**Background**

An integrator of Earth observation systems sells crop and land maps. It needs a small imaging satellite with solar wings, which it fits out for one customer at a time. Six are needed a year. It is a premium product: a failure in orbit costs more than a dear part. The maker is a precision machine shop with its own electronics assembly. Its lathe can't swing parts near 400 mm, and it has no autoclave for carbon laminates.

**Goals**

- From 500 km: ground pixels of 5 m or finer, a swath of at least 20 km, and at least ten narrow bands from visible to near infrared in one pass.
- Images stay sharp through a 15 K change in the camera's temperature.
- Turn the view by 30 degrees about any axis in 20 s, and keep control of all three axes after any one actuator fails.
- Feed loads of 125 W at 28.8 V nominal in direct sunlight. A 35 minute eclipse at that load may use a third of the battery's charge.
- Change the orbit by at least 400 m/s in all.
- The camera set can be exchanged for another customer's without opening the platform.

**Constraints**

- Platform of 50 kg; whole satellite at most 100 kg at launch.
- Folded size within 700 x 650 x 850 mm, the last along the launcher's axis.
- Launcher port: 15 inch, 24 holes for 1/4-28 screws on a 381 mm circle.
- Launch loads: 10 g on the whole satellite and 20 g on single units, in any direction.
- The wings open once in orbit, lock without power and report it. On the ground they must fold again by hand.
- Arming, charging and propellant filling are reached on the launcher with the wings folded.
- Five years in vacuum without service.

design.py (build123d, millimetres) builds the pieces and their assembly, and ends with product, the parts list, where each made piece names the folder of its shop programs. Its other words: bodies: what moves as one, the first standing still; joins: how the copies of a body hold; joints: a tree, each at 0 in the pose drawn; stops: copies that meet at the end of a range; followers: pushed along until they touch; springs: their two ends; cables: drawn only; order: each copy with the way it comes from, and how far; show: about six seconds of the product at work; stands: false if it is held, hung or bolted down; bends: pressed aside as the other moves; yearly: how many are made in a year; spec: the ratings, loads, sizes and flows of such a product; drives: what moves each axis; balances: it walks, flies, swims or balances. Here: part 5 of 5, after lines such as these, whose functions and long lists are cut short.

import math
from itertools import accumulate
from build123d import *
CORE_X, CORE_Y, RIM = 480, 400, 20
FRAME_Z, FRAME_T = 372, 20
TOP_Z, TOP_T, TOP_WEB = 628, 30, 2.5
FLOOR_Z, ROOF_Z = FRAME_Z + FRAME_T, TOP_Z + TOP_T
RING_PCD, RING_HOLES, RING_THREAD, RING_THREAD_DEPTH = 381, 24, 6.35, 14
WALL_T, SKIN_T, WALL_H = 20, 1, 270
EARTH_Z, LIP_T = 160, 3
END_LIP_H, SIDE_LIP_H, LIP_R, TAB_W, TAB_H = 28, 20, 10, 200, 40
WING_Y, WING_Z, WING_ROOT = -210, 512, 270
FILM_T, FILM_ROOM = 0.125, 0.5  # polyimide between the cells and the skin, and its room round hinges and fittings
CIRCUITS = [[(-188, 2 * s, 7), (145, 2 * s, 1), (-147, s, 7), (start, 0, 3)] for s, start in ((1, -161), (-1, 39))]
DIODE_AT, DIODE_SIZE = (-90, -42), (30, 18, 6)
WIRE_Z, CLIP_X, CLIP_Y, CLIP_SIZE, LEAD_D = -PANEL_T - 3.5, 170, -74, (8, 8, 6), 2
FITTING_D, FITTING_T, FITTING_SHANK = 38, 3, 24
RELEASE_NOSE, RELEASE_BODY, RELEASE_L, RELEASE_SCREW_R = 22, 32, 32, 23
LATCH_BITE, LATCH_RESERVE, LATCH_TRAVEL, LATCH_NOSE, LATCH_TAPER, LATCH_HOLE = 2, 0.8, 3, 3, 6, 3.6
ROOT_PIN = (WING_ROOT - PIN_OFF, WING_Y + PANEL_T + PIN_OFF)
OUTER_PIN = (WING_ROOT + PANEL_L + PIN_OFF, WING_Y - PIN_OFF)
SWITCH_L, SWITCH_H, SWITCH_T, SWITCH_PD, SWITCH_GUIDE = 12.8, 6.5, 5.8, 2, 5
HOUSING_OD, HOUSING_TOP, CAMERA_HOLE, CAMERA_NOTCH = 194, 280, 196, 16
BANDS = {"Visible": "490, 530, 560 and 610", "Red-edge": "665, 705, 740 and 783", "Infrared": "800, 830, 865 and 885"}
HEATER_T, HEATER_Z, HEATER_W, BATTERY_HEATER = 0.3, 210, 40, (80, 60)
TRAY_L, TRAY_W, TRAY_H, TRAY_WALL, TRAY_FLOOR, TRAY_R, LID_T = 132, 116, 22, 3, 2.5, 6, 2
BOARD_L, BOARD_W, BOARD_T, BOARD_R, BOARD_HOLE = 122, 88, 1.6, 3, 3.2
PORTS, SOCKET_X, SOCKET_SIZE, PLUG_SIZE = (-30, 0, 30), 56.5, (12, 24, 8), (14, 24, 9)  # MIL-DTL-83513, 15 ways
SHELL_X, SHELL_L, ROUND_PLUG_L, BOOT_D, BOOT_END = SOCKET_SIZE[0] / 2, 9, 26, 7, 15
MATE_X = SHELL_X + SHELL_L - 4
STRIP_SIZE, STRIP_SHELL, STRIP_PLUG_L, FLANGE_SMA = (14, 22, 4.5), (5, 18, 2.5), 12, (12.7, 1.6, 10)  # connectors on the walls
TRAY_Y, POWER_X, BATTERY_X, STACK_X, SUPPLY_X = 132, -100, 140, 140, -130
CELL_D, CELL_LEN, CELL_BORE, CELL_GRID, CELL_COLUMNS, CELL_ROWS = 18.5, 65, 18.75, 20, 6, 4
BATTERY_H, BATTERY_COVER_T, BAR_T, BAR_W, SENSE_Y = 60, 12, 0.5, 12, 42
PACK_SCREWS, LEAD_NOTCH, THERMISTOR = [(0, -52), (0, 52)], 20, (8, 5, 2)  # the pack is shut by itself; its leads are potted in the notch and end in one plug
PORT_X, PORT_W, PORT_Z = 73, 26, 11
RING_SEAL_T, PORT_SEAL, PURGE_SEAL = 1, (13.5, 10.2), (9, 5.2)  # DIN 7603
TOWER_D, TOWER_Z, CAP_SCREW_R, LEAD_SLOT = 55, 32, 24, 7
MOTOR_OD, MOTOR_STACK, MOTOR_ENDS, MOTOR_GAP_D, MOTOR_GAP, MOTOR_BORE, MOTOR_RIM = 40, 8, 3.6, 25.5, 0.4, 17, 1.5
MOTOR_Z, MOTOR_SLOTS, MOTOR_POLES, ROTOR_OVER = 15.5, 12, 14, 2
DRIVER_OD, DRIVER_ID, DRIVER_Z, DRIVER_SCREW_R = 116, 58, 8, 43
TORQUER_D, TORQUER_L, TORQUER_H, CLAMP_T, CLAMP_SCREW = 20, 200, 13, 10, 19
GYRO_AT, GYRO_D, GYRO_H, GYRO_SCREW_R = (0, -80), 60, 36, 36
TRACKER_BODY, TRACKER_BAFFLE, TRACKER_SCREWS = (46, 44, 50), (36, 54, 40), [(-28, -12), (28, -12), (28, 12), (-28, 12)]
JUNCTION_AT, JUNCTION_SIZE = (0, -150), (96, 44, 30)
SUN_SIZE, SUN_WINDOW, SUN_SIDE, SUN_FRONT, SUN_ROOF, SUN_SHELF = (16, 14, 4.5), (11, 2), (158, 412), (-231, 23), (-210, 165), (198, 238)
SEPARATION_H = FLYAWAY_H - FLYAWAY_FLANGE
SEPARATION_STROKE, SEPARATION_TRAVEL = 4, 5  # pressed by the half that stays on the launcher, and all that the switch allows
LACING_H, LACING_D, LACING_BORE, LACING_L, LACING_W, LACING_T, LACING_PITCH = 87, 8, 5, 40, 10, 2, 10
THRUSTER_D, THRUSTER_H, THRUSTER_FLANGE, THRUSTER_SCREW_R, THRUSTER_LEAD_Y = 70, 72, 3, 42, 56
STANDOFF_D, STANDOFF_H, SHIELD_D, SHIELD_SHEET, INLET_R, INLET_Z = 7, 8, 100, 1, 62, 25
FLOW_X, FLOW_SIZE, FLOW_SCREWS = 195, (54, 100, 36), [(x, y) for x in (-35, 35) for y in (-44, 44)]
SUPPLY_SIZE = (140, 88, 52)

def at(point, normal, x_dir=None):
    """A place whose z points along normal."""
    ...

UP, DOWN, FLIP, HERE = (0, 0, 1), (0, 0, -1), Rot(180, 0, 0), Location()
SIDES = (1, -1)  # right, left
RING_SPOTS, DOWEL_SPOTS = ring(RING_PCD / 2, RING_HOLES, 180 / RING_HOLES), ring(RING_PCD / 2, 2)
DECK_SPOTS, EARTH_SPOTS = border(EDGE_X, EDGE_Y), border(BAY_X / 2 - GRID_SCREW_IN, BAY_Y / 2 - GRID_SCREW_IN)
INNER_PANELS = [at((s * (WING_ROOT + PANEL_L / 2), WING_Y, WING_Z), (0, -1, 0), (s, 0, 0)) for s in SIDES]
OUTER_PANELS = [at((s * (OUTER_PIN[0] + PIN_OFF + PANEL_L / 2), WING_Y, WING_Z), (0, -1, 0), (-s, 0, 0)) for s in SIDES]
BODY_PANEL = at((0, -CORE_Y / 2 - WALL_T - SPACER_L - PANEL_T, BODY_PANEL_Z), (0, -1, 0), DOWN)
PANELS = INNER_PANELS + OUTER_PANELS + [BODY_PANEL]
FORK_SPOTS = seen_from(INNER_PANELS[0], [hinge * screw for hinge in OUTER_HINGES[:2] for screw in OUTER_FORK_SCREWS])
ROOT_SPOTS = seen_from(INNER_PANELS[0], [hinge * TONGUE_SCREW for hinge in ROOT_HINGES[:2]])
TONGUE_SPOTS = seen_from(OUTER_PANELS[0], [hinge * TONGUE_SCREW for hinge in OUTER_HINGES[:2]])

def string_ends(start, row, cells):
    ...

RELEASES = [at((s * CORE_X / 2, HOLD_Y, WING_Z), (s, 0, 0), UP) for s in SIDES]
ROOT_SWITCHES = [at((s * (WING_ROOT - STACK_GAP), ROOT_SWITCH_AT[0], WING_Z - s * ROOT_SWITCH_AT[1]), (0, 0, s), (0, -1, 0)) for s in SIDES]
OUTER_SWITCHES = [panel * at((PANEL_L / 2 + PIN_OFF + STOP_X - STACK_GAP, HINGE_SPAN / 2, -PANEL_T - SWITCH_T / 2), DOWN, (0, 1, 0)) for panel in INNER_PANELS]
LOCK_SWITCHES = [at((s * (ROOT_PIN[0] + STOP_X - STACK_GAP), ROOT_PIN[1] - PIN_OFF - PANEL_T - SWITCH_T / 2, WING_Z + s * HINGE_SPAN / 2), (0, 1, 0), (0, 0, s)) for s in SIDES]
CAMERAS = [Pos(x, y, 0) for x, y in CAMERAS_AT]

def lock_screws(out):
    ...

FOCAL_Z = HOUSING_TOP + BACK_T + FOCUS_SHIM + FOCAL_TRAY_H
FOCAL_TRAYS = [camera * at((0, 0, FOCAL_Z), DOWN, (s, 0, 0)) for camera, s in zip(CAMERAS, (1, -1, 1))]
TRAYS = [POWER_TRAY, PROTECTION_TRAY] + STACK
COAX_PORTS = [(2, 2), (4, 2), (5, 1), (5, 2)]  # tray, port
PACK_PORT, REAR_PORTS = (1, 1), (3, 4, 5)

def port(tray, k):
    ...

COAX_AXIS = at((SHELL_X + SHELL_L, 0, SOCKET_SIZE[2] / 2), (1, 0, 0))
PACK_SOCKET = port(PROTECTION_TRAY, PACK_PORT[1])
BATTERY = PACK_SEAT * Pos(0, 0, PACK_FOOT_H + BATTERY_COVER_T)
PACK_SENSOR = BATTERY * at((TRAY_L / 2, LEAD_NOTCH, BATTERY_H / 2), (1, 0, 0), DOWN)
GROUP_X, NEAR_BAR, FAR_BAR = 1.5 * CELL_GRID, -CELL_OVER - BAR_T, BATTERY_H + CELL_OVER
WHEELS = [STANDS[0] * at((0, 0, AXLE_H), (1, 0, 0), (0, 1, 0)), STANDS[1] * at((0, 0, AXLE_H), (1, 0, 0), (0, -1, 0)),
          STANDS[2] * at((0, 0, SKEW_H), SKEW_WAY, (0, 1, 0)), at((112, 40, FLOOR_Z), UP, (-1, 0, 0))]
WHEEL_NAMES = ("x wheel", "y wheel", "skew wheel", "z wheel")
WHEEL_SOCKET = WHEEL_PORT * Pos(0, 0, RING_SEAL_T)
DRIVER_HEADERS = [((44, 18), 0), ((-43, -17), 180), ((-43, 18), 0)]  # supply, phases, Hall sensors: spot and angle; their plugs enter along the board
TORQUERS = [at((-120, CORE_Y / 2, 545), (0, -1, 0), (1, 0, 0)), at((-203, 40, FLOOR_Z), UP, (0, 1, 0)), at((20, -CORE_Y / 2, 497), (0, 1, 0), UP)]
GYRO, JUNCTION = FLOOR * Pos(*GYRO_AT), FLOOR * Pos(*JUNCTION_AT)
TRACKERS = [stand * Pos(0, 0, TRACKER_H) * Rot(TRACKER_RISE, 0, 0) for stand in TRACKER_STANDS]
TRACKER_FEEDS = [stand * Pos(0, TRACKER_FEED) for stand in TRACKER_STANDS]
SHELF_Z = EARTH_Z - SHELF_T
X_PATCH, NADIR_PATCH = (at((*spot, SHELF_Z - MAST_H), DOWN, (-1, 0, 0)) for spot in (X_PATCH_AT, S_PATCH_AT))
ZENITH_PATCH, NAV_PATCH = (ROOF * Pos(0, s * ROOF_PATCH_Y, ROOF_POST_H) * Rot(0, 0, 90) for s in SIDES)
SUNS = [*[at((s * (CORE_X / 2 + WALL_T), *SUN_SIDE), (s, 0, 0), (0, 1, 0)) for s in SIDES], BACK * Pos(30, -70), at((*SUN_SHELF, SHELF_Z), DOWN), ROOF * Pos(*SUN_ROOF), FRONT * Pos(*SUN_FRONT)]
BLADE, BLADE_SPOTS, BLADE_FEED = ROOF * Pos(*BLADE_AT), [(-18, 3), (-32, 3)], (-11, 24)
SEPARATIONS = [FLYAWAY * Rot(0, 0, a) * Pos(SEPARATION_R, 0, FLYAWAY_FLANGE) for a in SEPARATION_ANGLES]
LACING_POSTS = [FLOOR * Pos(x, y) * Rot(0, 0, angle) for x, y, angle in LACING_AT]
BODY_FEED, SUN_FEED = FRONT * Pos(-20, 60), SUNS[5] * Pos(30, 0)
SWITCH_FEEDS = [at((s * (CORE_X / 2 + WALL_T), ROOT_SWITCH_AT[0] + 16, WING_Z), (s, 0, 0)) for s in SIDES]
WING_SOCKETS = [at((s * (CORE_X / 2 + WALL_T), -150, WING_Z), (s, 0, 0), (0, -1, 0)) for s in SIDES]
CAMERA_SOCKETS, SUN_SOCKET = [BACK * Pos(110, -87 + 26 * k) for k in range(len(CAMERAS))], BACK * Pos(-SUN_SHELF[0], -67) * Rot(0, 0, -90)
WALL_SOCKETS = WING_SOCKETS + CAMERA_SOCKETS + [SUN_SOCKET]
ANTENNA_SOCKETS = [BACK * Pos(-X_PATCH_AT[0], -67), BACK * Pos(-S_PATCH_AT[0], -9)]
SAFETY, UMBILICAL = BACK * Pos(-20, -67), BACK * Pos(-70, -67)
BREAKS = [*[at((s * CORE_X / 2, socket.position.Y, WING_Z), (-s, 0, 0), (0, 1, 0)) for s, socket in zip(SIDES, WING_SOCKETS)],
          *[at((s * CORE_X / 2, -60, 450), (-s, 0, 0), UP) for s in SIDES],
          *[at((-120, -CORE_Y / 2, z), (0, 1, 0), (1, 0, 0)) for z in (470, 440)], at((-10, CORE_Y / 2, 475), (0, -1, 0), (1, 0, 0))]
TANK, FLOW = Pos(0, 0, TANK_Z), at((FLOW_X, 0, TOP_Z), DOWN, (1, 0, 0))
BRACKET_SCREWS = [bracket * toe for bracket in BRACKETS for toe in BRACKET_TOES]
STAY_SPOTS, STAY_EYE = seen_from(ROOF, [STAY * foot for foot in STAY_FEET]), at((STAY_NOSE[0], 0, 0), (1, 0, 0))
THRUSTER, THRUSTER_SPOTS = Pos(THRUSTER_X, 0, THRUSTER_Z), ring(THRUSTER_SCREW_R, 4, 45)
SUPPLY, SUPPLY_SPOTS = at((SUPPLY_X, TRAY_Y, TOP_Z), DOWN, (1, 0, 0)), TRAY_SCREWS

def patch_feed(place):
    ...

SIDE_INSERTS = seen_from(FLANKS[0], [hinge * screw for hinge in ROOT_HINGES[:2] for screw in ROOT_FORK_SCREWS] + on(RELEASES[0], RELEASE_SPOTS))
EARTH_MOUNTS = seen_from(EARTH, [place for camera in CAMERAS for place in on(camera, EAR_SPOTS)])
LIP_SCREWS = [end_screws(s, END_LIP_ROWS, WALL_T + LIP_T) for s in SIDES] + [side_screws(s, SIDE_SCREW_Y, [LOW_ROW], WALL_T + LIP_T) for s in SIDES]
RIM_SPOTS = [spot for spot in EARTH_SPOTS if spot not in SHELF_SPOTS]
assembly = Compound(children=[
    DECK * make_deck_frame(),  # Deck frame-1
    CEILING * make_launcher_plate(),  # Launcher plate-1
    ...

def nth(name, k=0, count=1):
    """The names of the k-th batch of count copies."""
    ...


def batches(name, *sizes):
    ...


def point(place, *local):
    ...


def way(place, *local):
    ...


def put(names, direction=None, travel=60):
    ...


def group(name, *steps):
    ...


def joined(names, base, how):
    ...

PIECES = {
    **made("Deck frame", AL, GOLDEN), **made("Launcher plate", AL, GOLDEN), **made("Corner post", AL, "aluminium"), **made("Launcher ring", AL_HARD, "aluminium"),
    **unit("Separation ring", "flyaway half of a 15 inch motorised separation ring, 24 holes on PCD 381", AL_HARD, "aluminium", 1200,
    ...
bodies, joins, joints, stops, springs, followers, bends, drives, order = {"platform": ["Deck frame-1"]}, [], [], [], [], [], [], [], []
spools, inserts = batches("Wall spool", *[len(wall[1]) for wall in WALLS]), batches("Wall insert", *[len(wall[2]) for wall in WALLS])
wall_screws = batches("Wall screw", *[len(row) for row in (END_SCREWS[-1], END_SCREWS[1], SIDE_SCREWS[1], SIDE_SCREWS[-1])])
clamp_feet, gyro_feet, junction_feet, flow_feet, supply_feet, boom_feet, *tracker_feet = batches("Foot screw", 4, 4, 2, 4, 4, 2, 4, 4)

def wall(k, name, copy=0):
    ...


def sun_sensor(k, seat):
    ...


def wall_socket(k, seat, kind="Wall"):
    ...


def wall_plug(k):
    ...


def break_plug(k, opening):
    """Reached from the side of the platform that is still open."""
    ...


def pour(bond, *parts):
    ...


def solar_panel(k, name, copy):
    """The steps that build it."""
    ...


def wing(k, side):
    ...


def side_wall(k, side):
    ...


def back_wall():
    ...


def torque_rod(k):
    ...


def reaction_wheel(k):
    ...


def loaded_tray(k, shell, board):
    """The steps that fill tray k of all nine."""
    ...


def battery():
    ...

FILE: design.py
def camera(k):
    cell, lens, boss, mount, hub, plate, housing, primary, secondary = (f"{piece}-{k + 1}" for piece in (
        "Front cell", "Corrector lens", "Secondary boss", "Secondary mount", "Mirror hub", "Back plate", "Camera housing", "Primary mirror", "Secondary mirror"))
    window = list(BANDS)[k] + " filter-1"
    joins.extend([[window, f"Line detector-{k + 1}", "glue"], [f"Secondary cap-{k + 1}", boss, "glue"], [f"Front tube-{k + 1}", cell, "glue"], *joined(nth("Field lens", k) + nth("Field flattener", k), hub, "glue"),
                  *joined(nth("Camera heater", k) + nth("Rear tube", k), housing, "glue")])
    front = [put([cell]), put([lens], UP), pour(f"Corrector bond-{k + 1}", lens, cell), put([boss], DOWN), pour(f"Boss bond-{k + 1}", boss, lens), put([mount], UP),
             put(nth("Secondary screw", k), DOWN), put(nth("Secondary cap", k), DOWN), put([secondary], UP), pour(f"Secondary bond-{k + 1}", secondary, mount), put(nth("Front tube", k), UP)]
    back = [put([hub]), put([primary], DOWN, 120), pour(f"Primary bond-{k + 1}", primary, hub), put(nth("Field lens", k), UP), put(nth("Field flattener", k), UP),
            put([plate], UP), put(nth("Hub screw", k, 3), UP)]
    locks = [put(nth("Lock screw", 4 * k + n, 2), way(place, 0, 0, 1), 10) for n, place in enumerate(lock_screws(0)[::2])]
    steps = [put([housing]), put(nth("Camera heater", k), UP, 80), put(nth("Rear tube", k), DOWN), group(f"mirror {k + 1}", *back), put([f"@mirror {k + 1}"], UP, 130),
             put(nth("Back plate screw", k, 8), UP), put(nth("Metering rod", k, 4), DOWN, 140), put(nth("Ear screw", k, 4), UP),
             group(f"front {k + 1}", *front), put([f"@front {k + 1}"], DOWN), put(nth("Rod screw", k, 4), DOWN), *locks, put(nth("Focus shim", k), UP),
             group(f"focal plane {k + 1}", *loaded_tray(k + 6, f"Focal plane tray-{k + 1}", f"Readout board-{k + 1}"), put([window], DOWN)),
             put([f"@focal plane {k + 1}"], UP), put(nth("Focal plane screw", k, 4), UP)]
    return [group(f"camera {k + 1}", *steps), put([f"@camera {k + 1}"], DOWN, 170), put(nth("Camera screw", k, 4), DOWN)]


def nadir_antenna(k, patch):
    steps = [put(nth("Antenna shelf", k)), put(nth("Antenna mast", k, 2), DOWN), put(nth("Mast screw", k + 2, 2), UP), put([patch], DOWN), put(nth("Mast screw", k, 2), DOWN)]
    if k == 0:
        steps.append(sun_sensor(3, "Antenna shelf-1"))
    return [group(f"nadir antenna {k + 1}", *steps), put([f"@nadir antenna {k + 1}"], (0, 1, 0)), put(nth("Shelf screw", 1 - k, 2), DOWN, 40)]


def launcher_deck():
    """Propulsion, power and data units go onto the launcher plate while it lies open."""
    joins.extend([["Tank line-1", "Xenon tank-1", "weld"], ["Tank line-1", "Flow controller-1", "weld"], ["Feed line-1", "Flow controller-1", "weld"], ["Feed line-1", "Thruster-1", "weld"],
                  ["Battery plug-1", "Battery socket-1", "press"], *joined(nth("Ring dowel", 0, len(DOWEL_SPOTS)), "Launcher plate-1", "press")])
    # The feed line is welded to the flow controller on the bench, and to the thruster in the open above the plate, before the launcher ring goes on
    steps = [put(["Launcher plate-1"]), put(nth("Ring dowel", 0, len(DOWEL_SPOTS)), UP), group("xenon feed", put(["Flow controller-1"]), put(["Feed line-1"], (-1, 0, 0))), put(["@xenon feed"], DOWN, 100), put(["Thruster supply-1"], DOWN),
             put(flow_feet + supply_feet, DOWN),
             put(nth("Thruster spacer", 0, 4), UP), put(["Heat shield-1"], UP), put(nth("Thruster spacer", 1, 4), UP), put(["Thruster-1"], UP), put(nth("Thruster screw", 0, 4), UP),
             group("tank", put(["Xenon tank-1"]), *[put(nth("Tank bracket", k), (s, 0, 0)) for k, s in enumerate(SIDES)], put(["Boss nut-1"], (1, 0, 0)),
                   put(["Tank stay-1"], (-1, 0, 0)), put(["Boss screw-1"], (-1, 0, 0))),
             put(["@tank"], DOWN), put(nth("Bracket screw", 0, len(BRACKET_SCREWS)), DOWN), put(nth("Stay screw", 0, len(STAY_SPOTS)), UP), put(["Tank line-1"], DOWN)]
    shells = ["Electronics tray-1", "Protection tray-1", "Electronics tray-2", "Double-ended tray-1", "Electronics tray-3", "Electronics tray-4"]
    for k, board in enumerate(("Power board", "Battery protection module", "Computer board", "Recorder module", "X-band transmitter", "S-band transceiver")):
        steps += [group(f"tray {k + 1}", *loaded_tray(k, shells[k], board + "-1")), put([f"@tray {k + 1}"], DOWN)]
    steps += [battery(), put(nth("Battery foot", 0, 4), DOWN), put(["@battery"], DOWN), put(nth("Tray lid", 0, 2), DOWN), put(nth("Power tray screw", 0, 4) + nth("Tie screw", 0, 8), DOWN, 110),
              put(["Battery plug-1"], way(PACK_SOCKET, 1, 0, 0), 20), put(["Launcher ring-1"], UP, 100), put(nth("Ring screw", 0, RING_HOLES), UP, 70),
              put(nth("Antenna post", 0, 4), UP), put(["S-band antenna-2", "Navigation antenna-1"], UP),
              put(nth("Antenna screw", 0, 4), UP, 100), sun_sensor(4, "Launcher plate-1"), put(["Separation ring-1"], UP), put(nth("Port screw", 0, RING_HOLES), UP)]
    for k, place in enumerate(SEPARATIONS):
        name = f"separation switch {k + 1}"
        bodies[name] = nth("Separation plunger", k)
        joints.append({"name": name, "type": "slide", "on": "platform", "moves": name, "at": point(place, 0, 0, SEPARATION_H), "axis": DOWN, "range": [0, SEPARATION_TRAVEL], "holds_by": "load"})
        steps.append(put(nth("Separation switch", k) + bodies[name], UP))
    return group("launcher deck", *steps)


order += [put(["Deck frame-1"]), put(["Gyro-1", "Distribution unit-1"], UP), put(gyro_feet + junction_feet, UP),
          put(nth("Upright cheek", 0, 4) + nth("Skew cheek", 0, 2), UP), put(nth("Cheek screw", 0, 12), UP)]
order += [step for k in range(len(WHEELS)) for step in reaction_wheel(k)] + torque_rod(1)
order += [*[put(nth(name, 0, len(LACING_POSTS)), UP, 110) for name in ("Lacing post", "Lacing bar", "Lacing screw")],
          put(nth("Corner post", 0, 4), UP), put(nth("Post screw", 0, 4), DOWN), launcher_deck(), put(["@launcher deck"], UP, 150), put(nth("Post screw", 1, 4), UP),
          put(["Magnetometer-1"], UP), put(boom_feet, UP)]
# The back wall is plugged in from the open side, the side walls from the open front, the front wall through the bays of the deck frame; the deck carries no wiring and shuts the platform
order += back_wall() + side_wall(0, "right") + side_wall(1, "left")
order += [group("front wall", *wall(0, "Front wall"), *torque_rod(2), sun_sensor(5, "Front wall skin-1"), put(nth("Panel spacer", 0, 4), (0, -1, 0)),
                group("body panel", *solar_panel(4, "Body", 0)), put(["@body panel"], (0, -1, 0)), put(nth("Panel screw", 0, 4), (0, 1, 0)),
                *[wall_socket(k, "Front wall skin-2", "Break") for k in (4, 5)]),
          put(["@front wall"], (0, -1, 0), 100), put(wall_screws[0], (0, -1, 0)), *[break_plug(k, [0, 0, -WALL_H / 2]) for k in (4, 5)],
          group("deck", *wall(4, "Deck")), put(["@deck"], DOWN), put(nth("Deck screw", 0, len(DECK_SPOTS)), DOWN)]
# Each lip is laid flat on its wall and screwed down; then the cameras rise into the bay on their plate, which butts on the four feet
for grid, screws, row in zip(nth("End isogrid wall", 0, 2) + nth("Side isogrid wall", 0, 2), batches("Lip screw", *map(len, LIP_SCREWS)), LIP_SCREWS):
    out = way(row[0], 0, 0, 1)
    order += [{"put": [grid], "path": [[LIP_T * v for v in out], [0, 0, -60]]}, put(screws, out)]
order += [group("payload", *wall(5, "Earth plate"), *[step for k in range(len(CAMERAS)) for step in camera(k)]), put(["@payload"], DOWN, 150),
          put(batches("Deck screw", len(DECK_SPOTS), len(RIM_SPOTS))[1], DOWN), *nadir_antenna(0, "X-band antenna-1"), *nadir_antenna(1, "S-band antenna-1")]
order += [*[wall_plug(k) for k in range(len(WING_SOCKETS), len(WALL_SOCKETS))], put(batches("SMA plug", len(COAX_PORTS), len(ANTENNA_SOCKETS))[1], (0, 1, 0), 20)]
order += wing(0, "right") + wing(1, "left") + [put(["Safety plug-1", "Socket cap-1"], (0, 1, 0), 20)]

# ---------------------------------------------------------------- harness
# Supply rails
#   Array, 43 V 5 A: ten circuits of 18 cells -> diode blocks -> wing plugs and body lead -> power board J1 -> 10 A fuse -> series switch -> bus
#     The array itself holds the switch on, so it starts a dead bus; a comparator opens it at 32.4 V, and 600 uF steady the bus when the battery takes nothing
#   Bus, 24.3 to 32.4 V: a fuse and a plug of the protection module each for the power board (7 A, fuse 10), the distribution unit (15 A, fuse 20)
#     and the thruster supply (9 A, fuse 15); battery heater, 0.4 A
#   Battery 8S3P -> its one plug (poles, a balancing lead from each bar, thermistor, heater) -> the module's discharge and charge switches -> bus
#     Only the charge switch opens for a cold battery, by its own thermistor or at the power board's word: loads and heater stay on the array
#   Distribution unit: a latching limiter for each load: 3 A a wheel, 2.5 A X-band, 1 A each for recorder, cameras and gyro;
#     those of computer and S-band, 1 A, reset by themselves. Each board makes its own 3.3 V
#   Tracker rail, 5 V 2.5 A: the computer board's converter, which starts softly -> its J2 -> a lead to each star tracker; they take 0.6 A
#   Sensor rail, 5 V 0.6 A: the power board's converter -> its J3 -> trunk and junction field -> Sun sensors and magnetometer; they take 0.25 A
#   Stop: there is no button. Two separation switches and the safety plug work the protection module's inhibit input, which cuts
#     the bus and holds the array's switch open. The socket beside the safety plug takes the ground lead: charge and CAN
# Drivers and inputs
#   Wheel motors, 2.5 A peak, with Hall sensors and tachometer: the wheel's own driver board, which measures and limits the current; braked electrically
#   Release units, 1.5 A, and torque rods, 40 mA: high-side switches and bridges on the power board, through trunk and junction field
#   Outer and lock switches: power board, through the wing plugs. Root switches, gyro, Sun sensors, magnetometer: computer, through the junction field
#   Star trackers: computer J2. Navigation antenna: computer J3. Cameras and their heaters: a recorder port each; it passes their lines to the X-band transmitter
#   Thruster and flow controller: thruster supply, commanded through the junction field
# Each lead is drawn by itself; laced together they are bundles
LANE_Z, CROSS_Y, SIDE_X, BAY_LANE_Z, HIGH_LANE = FLOOR_Z + LACING_H + LACING_T + 5, -28, 224, 335, (62, 612)
BACK_LANE, REAR_LANE_Z, CORNER_X, ANTENNA_LANE = 150, 540, -246, 254  # the cameras' leads leave the bay by its open corner
TAP_PITCH, TAP_ROW = 7, 7
WHITE, RED, COAX = "white plastic", "red plastic", "#b08d57 plastic"
cables = []


def cable(d, finish, corners):
    """Along corners given as (body, point), bent at four diameters where there is room."""
    corners = [(body, Vector(spot)) for body, spot in corners]
    legs = [b - a for (_, a), (_, b) in zip(corners, corners[1:])]
    through = [(*corners[0], legs[0])]
    for k, (body, corner) in enumerate(corners[1:-1]):
        before, after = legs[k:k + 2]
        room = min(before.length / (2.1 if k else 1.05), after.length / (2.1 if k < len(legs) - 2 else 1.05))
        back = min(room, 4 * d * math.tan(math.radians(before.get_angle(after) / 2)))
        through += [(body, corner - before.normalized() * back, before), (body, corner + after.normalized() * back, after)] * (back > 0.01)
    through.append((*corners[-1], legs[-1]))
    cables.append({"d": d, "finish": finish, "through": [[body, [round(v, 2) for v in spot], [round(v, 3) for v in heading.normalized()]] for body, spot, heading in through]})


def course(d, start, end, axes="", *stations):
    """Out of one terminal and into the other along their z; between them along each axis in turn, to its station or else to the end's."""
    first, last = ((place * Pos(0, 0, 4 * d)).position for place in (start, end))
    spots = [start.position, first]
    for k, axis in enumerate("xyz".index(name) for name in axes):
        spot = list(spots[-1])
        spot[axis] = stations[k] if k < len(stations) and stations[k] is not None else tuple(last)[axis]
        spots.append(Vector(spot))
    kept = [spots[0]]
    for spot in spots[1:] + [last, end.position]:
        if len(kept) > 1 and (spot - kept[-1]).cross(kept[-1] - kept[-2]).length < 0.01:
            kept.pop()
        kept.append(spot)
    return [("platform", spot) for spot in kept]


def route(d, finish, *path):
    cable(d, finish, course(d, *path))


def plug(tray, k):
    if (tray, k) in COAX_PORTS:
        return port(TRAYS[tray], k) * COAX_AXIS * Pos(0, 0, PLUG_SIZE[0] - 4)
    return port((TRAYS + FOCAL_TRAYS)[tray], k) * at((MATE_X + PLUG_SIZE[0], 0, SOCKET_SIZE[2] / 2), (1, 0, 0))


def wall_plug_end(socket):
    return socket * at((STRIP_SIZE[0] / 2 + STRIP_PLUG_L, 0, STRIP_SIZE[2] / 2), (1, 0, 0))


def to_break(d, k, corners, across=0):
    """A wall's own lead: from these corners onto the wall's inner face, and along it into the back of break socket k."""
    start = BREAKS[k].inverse() * Pos(corners[-1])
    x, y, z = start.position
    lane, back = STRIP_SIZE[2] / 2, -STRIP_SIZE[0] / 2
    spots = [(BREAKS[k] * Pos(spot)).position for spot in ((x, y, 3 * lane), (back - 14 - across, y, lane), (back - 14 - across, across, lane), (back, across, lane))]
    for spot in spots[:2]:
        if (spot - corners[-1]).length > 6 * d:  # a shorter step has no room for two bends, and the lead slopes instead
            corners = [*corners, spot]
    cable(d, WHITE, [("platform", spot) for spot in [*corners, *spots[2:]]])


def to_junction(d, start, column, row, axes="", *stations):
    """Joins the main lane, where each cable keeps the column of its terminal."""
    terminal = JUNCTION * Pos(column * TAP_PITCH, row * TAP_ROW, JUNCTION_SIZE[2])
    route(d, WHITE, start, terminal, axes + "y", *[LANE_Z - 3 * row if station == LANE_Z else station for station in stations])


def diode_end(panel, s):
    return (panel * Pos(DIODE_AT[0] + s * DIODE_SIZE[0] / 2, DIODE_AT[1], WIRE_Z)).position


def wing_lead(body, panel, s, pin):
    """From the diode block through a clip to the axis of the hinge line on that side."""
    spots = [(panel * Pos(s * (CLIP_X - back), y, WIRE_Z)).position for back, y in ((50, DIODE_AT[1]), (15, CLIP_Y), (-8, CLIP_Y))]
    return [(body, spot) for spot in (diode_end(panel, s), *spots, (pin[0], spots[1].Y, spots[1].Z), (*pin, spots[1].Z))]


for panel, body in zip(PANELS, ("right inner panel", "left inner panel", "right outer panel", "left outer panel", "platform")):
    for s, circuit in zip(SIDES, CIRCUITS):
        ends = [[(*spot, FILM_T), (*spot, WIRE_Z)] for string in circuit for spot in string_ends(*string)]
        terminals = [(DIODE_AT[0] + 8 * t, DIODE_AT[1] + s * DIODE_SIZE[1] / 2, WIRE_Z) for t in (-1, 1)]
        jumpers = [a + b[::-1] for a, b in zip(ends[1::2], ends[2::2])]
        for wire in jumpers + [end + [(x, y + 8 * s, z), (x, y, z)] for end, (x, y, z) in zip((ends[0], ends[-1]), terminals)]:
            cable(1, RED, [(body, (panel * Pos(spot)).position) for spot in wire])

# A wing's lead crosses each hinge line along the pins' axis, where it only twists
for k, (s, side) in enumerate(zip(SIDES, ("right", "left"))):
    inner, outer, end = f"{side} inner panel", f"{side} outer panel", wall_plug_end(WING_SOCKETS[k]).position
    near, fold, pin = diode_end(INNER_PANELS[k], 1), (s * OUTER_PIN[0], OUTER_PIN[1]), (s * ROOT_PIN[0], ROOT_PIN[1])
    cable(LEAD_D, WHITE, wing_lead(outer, OUTER_PANELS[k], 1, fold) + wing_lead(inner, INNER_PANELS[k], 1, fold)[::-1])
    cable(LEAD_D, WHITE, wing_lead(inner, INNER_PANELS[k], -1, pin)[:-2] + [(inner, (*pin, WING_Z + s * CLIP_Y)), ("platform", (*pin, end.Z)), ("platform", end - (0, 8, 0)), ("platform", end)])
    cable(LEAD_D, WHITE, [("platform", socket.position) for socket in (WING_SOCKETS[k], BREAKS[k])])
    route(LEAD_D, WHITE, wall_plug_end(BREAKS[k]), plug(0, 0) * Pos(0, 3 * s), "xyzxyz", s * SIDE_X, CROSS_Y, LANE_Z, 10 + 2 * s)
    terminal, lead = ((OUTER_SWITCHES[k] * Pos(-SWITCH_L / 2 - out, SWITCH_H / 2)).position for out in (0, 10))
    aside = (INNER_PANELS[k] * Pos(0, FITTING_D, WIRE_Z)).position  # the switch's lead goes round the hold-down's seat
    cable(1, WHITE, [(inner, terminal), (inner, lead), (inner, aside), (inner, near + (10 * s, 0, 5 * s)), (inner, near + (0, 0, 5 * s))])
    terminal, entry = (LOCK_SWITCHES[k] * Pos(-SWITCH_L / 2, SWITCH_H / 2)).position, end + (0, 0, 6 * s)  # round the side wall's edge into the wing plug
    cable(1, WHITE, [("platform", spot) for spot in (terminal, (terminal.X, terminal.Y, entry.Z), (entry.X, terminal.Y, entry.Z), entry)])
    terminal, feed = (ROOT_SWITCHES[k] * Pos(-SWITCH_L / 2, SWITCH_H - 2)).position, SWITCH_FEEDS[k].position
    to_break(1, k + 2, [terminal, (terminal.X, feed.Y, terminal.Z), (terminal.X, feed.Y, feed.Z)], 3 * s)
    to_break(2, k + 2, [(RELEASES[k] * Pos(x, 0, -RELEASE_L + 8)).position for x in (-RELEASE_BODY / 2, -RELEASE_SCREW_R - 20)], -3 * s)
    to_break(2, k + 2, [SUNS[k].position])
    to_junction(3, wall_plug_end(BREAKS[k + 2]), 6 * s, 1, "zxyx", LANE_Z, s * (SIDE_X - 12), CROSS_Y + 8)
    terminal, lead = ((TRACKERS[k] * Pos(0, -TRACKER_BODY[1] / 2 - out, TRACKER_BODY[2] - 10)).position for out in (0, 12))
    cable(2, WHITE, [("platform", terminal), ("platform", lead)] + course(2, TRACKER_FEEDS[k] * Pos(0, 0, 14) * FLIP, plug(2, 1) * Pos(0, 3 * s), "yxz"))
corner = diode_end(BODY_PANEL, 1)
to_break(2, 4, [corner, corner - (0, 0, 10), (BODY_FEED.position.X, corner.Y, BODY_FEED.position.Z)])
route(2, WHITE, wall_plug_end(BREAKS[4]), plug(0, 0), "yxyz", 16 - CORE_Y / 2, -2)

route(5, RED, plug(1, 2), plug(0, 1))
route(4, RED, plug(1, 0), SUPPLY * at((SUPPLY_SIZE[0] / 2, -20, 8), (1, 0, 0)), "yzy", -70)
for switch_seat, s in zip(SEPARATIONS, SIDES):
    route(2, RED, switch_seat * Pos(0, 0, -7) * FLIP, plug(1, 5) * Pos(0, 3 * s), "zxy", REAR_LANE_Z + 8 - 4 * s)
for socket, s in zip((SAFETY, UMBILICAL), SIDES):
    route(2, RED, socket * Pos(0, 0, -BOOT_END) * FLIP, plug(1, 4) * Pos(0, 3 * s), "yzxy", BACK_LANE - 2 * s, REAR_LANE_Z - 1 - s)
route(4, WHITE, plug(1, 3), JUNCTION * Pos(-3 * TAP_PITCH, -TAP_ROW, JUNCTION_SIZE[2]), "zx", REAR_LANE_Z + 20)

# The pack's leads lie between bars and insulator, leave side by side through the notch, and end in the battery plug
NEAR_LANE, FAR_LANE, PACK_END = NEAR_BAR - 1.5, FAR_BAR + BAR_T + 0.5, BATTERY.inverse() * plug(*PACK_PORT)
PACK_LEADS = [(3, -7, [(GROUP_X - 20, -GROUP_X, NEAR_LANE), (GROUP_X + 8, -GROUP_X, NEAR_LANE), (GROUP_X + 8, -7, NEAR_LANE)]),
              (3, 7, [(-GROUP_X - 20, -GROUP_X, NEAR_LANE), (-GROUP_X, -GROUP_X, NEAR_LANE), (-GROUP_X, 7, NEAR_LANE)]),
              *[(1, lane, [(x, y, NEAR_BAR - 0.5), (x + 10, y, NEAR_LANE), (x + 10, lane, NEAR_LANE)]) for x, y, lane in ((0, GROUP_X, 1.2), (GROUP_X, -10, -1.2), (-GROUP_X, -10, 0))],
              *[(1, t * (3 + 0.6 * s), [(s * CELL_GRID / 2, t * GROUP_X, FAR_LANE), (s, t * SENSE_Y, FAR_LANE), (s, t * SENSE_Y, NEAR_LANE), (GROUP_X + 20 + s, t * SENSE_Y, NEAR_LANE),
                                        (GROUP_X + 20 + s, t * (3 + 0.6 * s), NEAR_LANE)]) for s in SIDES for t in SIDES]]
for d, lane, spots in PACK_LEADS:
    x, _, z = PACK_END.position
    spots = spots + [(TRAY_L / 2 + 24, lane, NEAR_LANE), (x - 36, lane, z), (x, lane, z)]
    cable(d, RED, [("platform", (BATTERY * Pos(spot)).position) for spot in spots])
route(1.5, RED, BATTERY * at((BATTERY_HEATER[0] / 2, 0, BATTERY_H + BATTERY_COVER_T + 1), (1, 0, 0)), plug(*PACK_PORT) * Pos(3, 0), "xz", BATTERY_X - TRAY_L / 2 - 14)
route(1, WHITE, PACK_SENSOR * at((THERMISTOR[0] / 2, 0, THERMISTOR[2] / 2), (1, 0, 0)), plug(*PACK_PORT) * Pos(-3, 0), "zxy", None, BATTERY_X - TRAY_L / 2 - 20)
for k, tray in enumerate(FOCAL_TRAYS):
    route(1.5, RED, tray * at((HOUSING_OD / 2, -6, FOCAL_Z - HEATER_Z - HEATER_W / 2), (1, 0, 0)), plug(6 + k, 1) * Pos(0, 6), "z")
terminal = THRUSTER * at((0, THRUSTER_D / 2, INLET_Z), (0, 1, 0))
route(3, RED, terminal, SUPPLY * at((SUPPLY_SIZE[0] / 2, 20, 8), (1, 0, 0)), "yzy", THRUSTER_LEAD_Y)
route(2, WHITE, SUPPLY * at((SUPPLY_SIZE[0] / 2, 34, TOP_Z - HIGH_LANE[1]), (1, 0, 0)), FLOW * at((0, -FLOW_SIZE[1] / 2, TOP_Z - HIGH_LANE[1]), (0, -1, 0)), "xyx", -45, HIGH_LANE[0])

route(5, WHITE, plug(0, 2), JUNCTION * Pos(0, -TAP_ROW, JUNCTION_SIZE[2]), "xz", 14, REAR_LANE_Z)
for tray, column, row in ((2, 2, 1), (3, 3, 1), (4, 4, 1), (5, 4, -1)):
    to_junction(3, plug(tray, 0), column, row, "xz", None, LANE_Z)
to_junction(2, SUPPLY * at((SUPPLY_SIZE[0] / 2, 0, 40), (1, 0, 0)), 2, -1, "xz", None, LANE_Z)
WHEEL_PLUGS = [wheel * WHEEL_SOCKET * Pos(0, 0, ROUND_PLUG_L) for wheel in WHEELS]
to_junction(3, WHEEL_PLUGS[0], 5, -1, "zx", LANE_Z)
to_junction(3, WHEEL_PLUGS[1], -2, 1, "x")
to_junction(3, WHEEL_PLUGS[2], -4, -1, "zyx", LANE_Z, CROSS_Y + 8)
to_junction(3, WHEEL_PLUGS[3], -1, -1, "xz", None, LANE_Z)
ROD_ENDS = [rod * at((TORQUER_L / 2, 0, TORQUER_H), (1, 0, 0)) for rod in TORQUERS]
to_break(2, 6, [(ROD_ENDS[0] * Pos(spot)).position for spot in ((0, 0, 0), (0, 0, 10))] + [(ROD_ENDS[0] * Pos(0, 0, 10)).position - (0, 0, 40)], 3)
to_junction(3, wall_plug_end(BREAKS[6]), 1, 1, "xyx", 4 * TAP_PITCH, BACK_LANE + 20)
to_junction(2, ROD_ENDS[1], -4, 1, "zyx", LANE_Z, CROSS_Y)
top = (ROD_ENDS[2] * Pos(0, 0, 10)).position
to_break(2, 5, [ROD_ENDS[2].position, top, top - (26, 0, 0), top - (26, 0, 100)], 3)
to_junction(2, wall_plug_end(BREAKS[5]), -5, -1, "yx", 16 - CORE_Y / 2)
to_junction(2, GYRO * Pos(0, 0, GYRO_H), 0, 1)
to_break(2, 6, [SUNS[2].position])
route(2, WHITE, SUNS[3] * at((0, 0, SUN_SIZE[2] / 2), way(SUNS[3].inverse(), 0, 1, 0)) * Pos(0, 0, SUN_SIZE[1] / 2), wall_plug_end(SUN_SOCKET), "zy", FRAME_Z + END_LIP_H + 6)
inside = (SUN_SOCKET * Pos(0, 0, -WALL_T - 8)).position
to_break(2, 6, [SUN_SOCKET.position, inside, inside - (0, 0, 30), (inside.X - 30, inside.Y, inside.Z - 30)], -3)
terminal, feed = (SUNS[5] * Pos(SUN_SIZE[0] / 2, 0, SUN_SIZE[2] - 1.5)).position, SUN_FEED * Pos(0, 0, SUN_SIZE[2] - 1.5) * FLIP
to_break(1, 5, [terminal, feed.position], -3)
to_junction(2, SUNS[4] * FLIP, -1, 1, "zyx", LANE_Z + 70, CROSS_Y - 34)
to_junction(2, BLADE * Pos(*BLADE_FEED) * FLIP, -2, -1, "zyx", LANE_Z, CROSS_Y - 4)

route(3, COAX, patch_feed(NAV_PATCH) * FLIP, plug(2, 2), "zxyz", LANE_Z + 8, 16)
route(3, COAX, patch_feed(ZENITH_PATCH) * FLIP, plug(5, 1), "zy")

for patch, socket, end, lane in zip((X_PATCH, NADIR_PATCH), ANTENNA_SOCKETS, (plug(4, 2), plug(5, 2)), (ANTENNA_LANE + 14, ANTENNA_LANE)):
    route(3, COAX, patch_feed(patch) * FLIP, socket * Pos(0, 0, FLANGE_SMA[2] + PLUG_SIZE[0] - 4), "zyz", SHELF_Z - 40, lane)
    route(3, COAX, socket * FLIP, end, "yxz", CORE_Y / 2 - 14)
route(3, WHITE, plug(3, 2), plug(4, 1))
for k, (socket, end) in enumerate(zip(CAMERA_SOCKETS, (plug(3, 1), plug(3, 3), plug(3, 4)))):
    route(4, WHITE, plug(6 + k, 1), wall_plug_end(socket), "zyxyz", BAY_LANE_Z, BACK_LANE + 10 * k, CORNER_X)
    route(4, WHITE, socket * FLIP, end, *(("yzxyxz", CORE_Y / 2 - 12, LANE_Z + 6 * k, SIDE_X - 24) if k else ("yxzy", CORE_Y / 2 - 16, None, LANE_Z + 40)))

for wheel in WHEELS:
    height, slot, ((x, y), _) = DRIVER_Z + BOARD_T + 3, -TOWER_D / 2 - 8, DRIVER_HEADERS[0]
    cable(2, RED, [("platform", (wheel * Pos(spot)).position) for spot in ((PORT_X + RING_SEAL_T - BOOT_END, 0, PORT_Z), (x, 0, height), (x, y - 6, height))])
    for ((x, y), _), s, z in zip(DRIVER_HEADERS[1:], (-1, 1), (MOTOR_Z + MOTOR_STACK + 2.2, MOTOR_Z + MOTOR_STACK + MOTOR_ENDS + 0.8)):
        spots = (2 - MOTOR_OD / 2, 1.5 * s, z), (slot, 1.5 * s, z), (slot - 4, 1.5 * s, height), (x, y - 6 * s, height)
        cable(1.5, RED, [("platform", (wheel * Pos(spot)).position) for spot in spots])

LINES = [f"{side} {line} hinge" for side in ("right", "left") for line in ("root", "outer")]
LATCHES = [f"{line} latch {n}" for line in LINES for n in (1, 2)]


def opening(lines):
    latches = [latch for latch in LATCHES if latch.startswith(tuple(lines))]
    return [{"move": dict.fromkeys(lines, angle) | dict.fromkeys(latches, lifted), "seconds": seconds}
            for angle, lifted, seconds in ((32, 0, 0.8), (14, LATCH_BITE + 0.1, 0.25), (0, LATCH_BITE + 0.1, 0.2), (0, 0, 0.1))]


product = {
    "name": "Imaging microsatellite with two solar wings and three telescopes",
    "yearly": 6,
    "pieces": PIECES,
    "bodies": bodies,
    "joins": joins,
    "joints": joints,
    "stops": stops,
    "springs": springs,
    "followers": followers,
    "bends": bends,
    "drives": drives,
    "cables": cables,
    "order": order,
    "stands": False,
    "balances": True,  # it floats in orbit
    "show": [{"move": dict.fromkeys(LATCHES, LATCH_TRAVEL), "seconds": 0.2}, {"move": dict.fromkeys(LINES[1::2], 180), "seconds": 0.8}, {"move": dict.fromkeys(LINES[::2], 90), "seconds": 0.7},
             {"move": dict.fromkeys(LATCHES, 0), "seconds": 0.1}, *opening(LINES[::2]), *opening(LINES[1::2]),
             {"move": dict.fromkeys(WHEEL_NAMES, 1440), "seconds": 1.8}],
    "spec": {"grams": 80000, "volts": 28.8, "watts": 125, "size": [2160, None, None], "mates": [["Launcher ring-1", "PCD 381"]],
             "hot": dict.fromkeys(nth("Camera heater", 0, len(CAMERAS)) + nth("Battery heater"), 25),  # where their thermostats open
             "loads": [{"joint": line, "newton_metres": 26} for line in LINES]},  # the shock of latching: 0.73 J into about 450 N m a radian
}
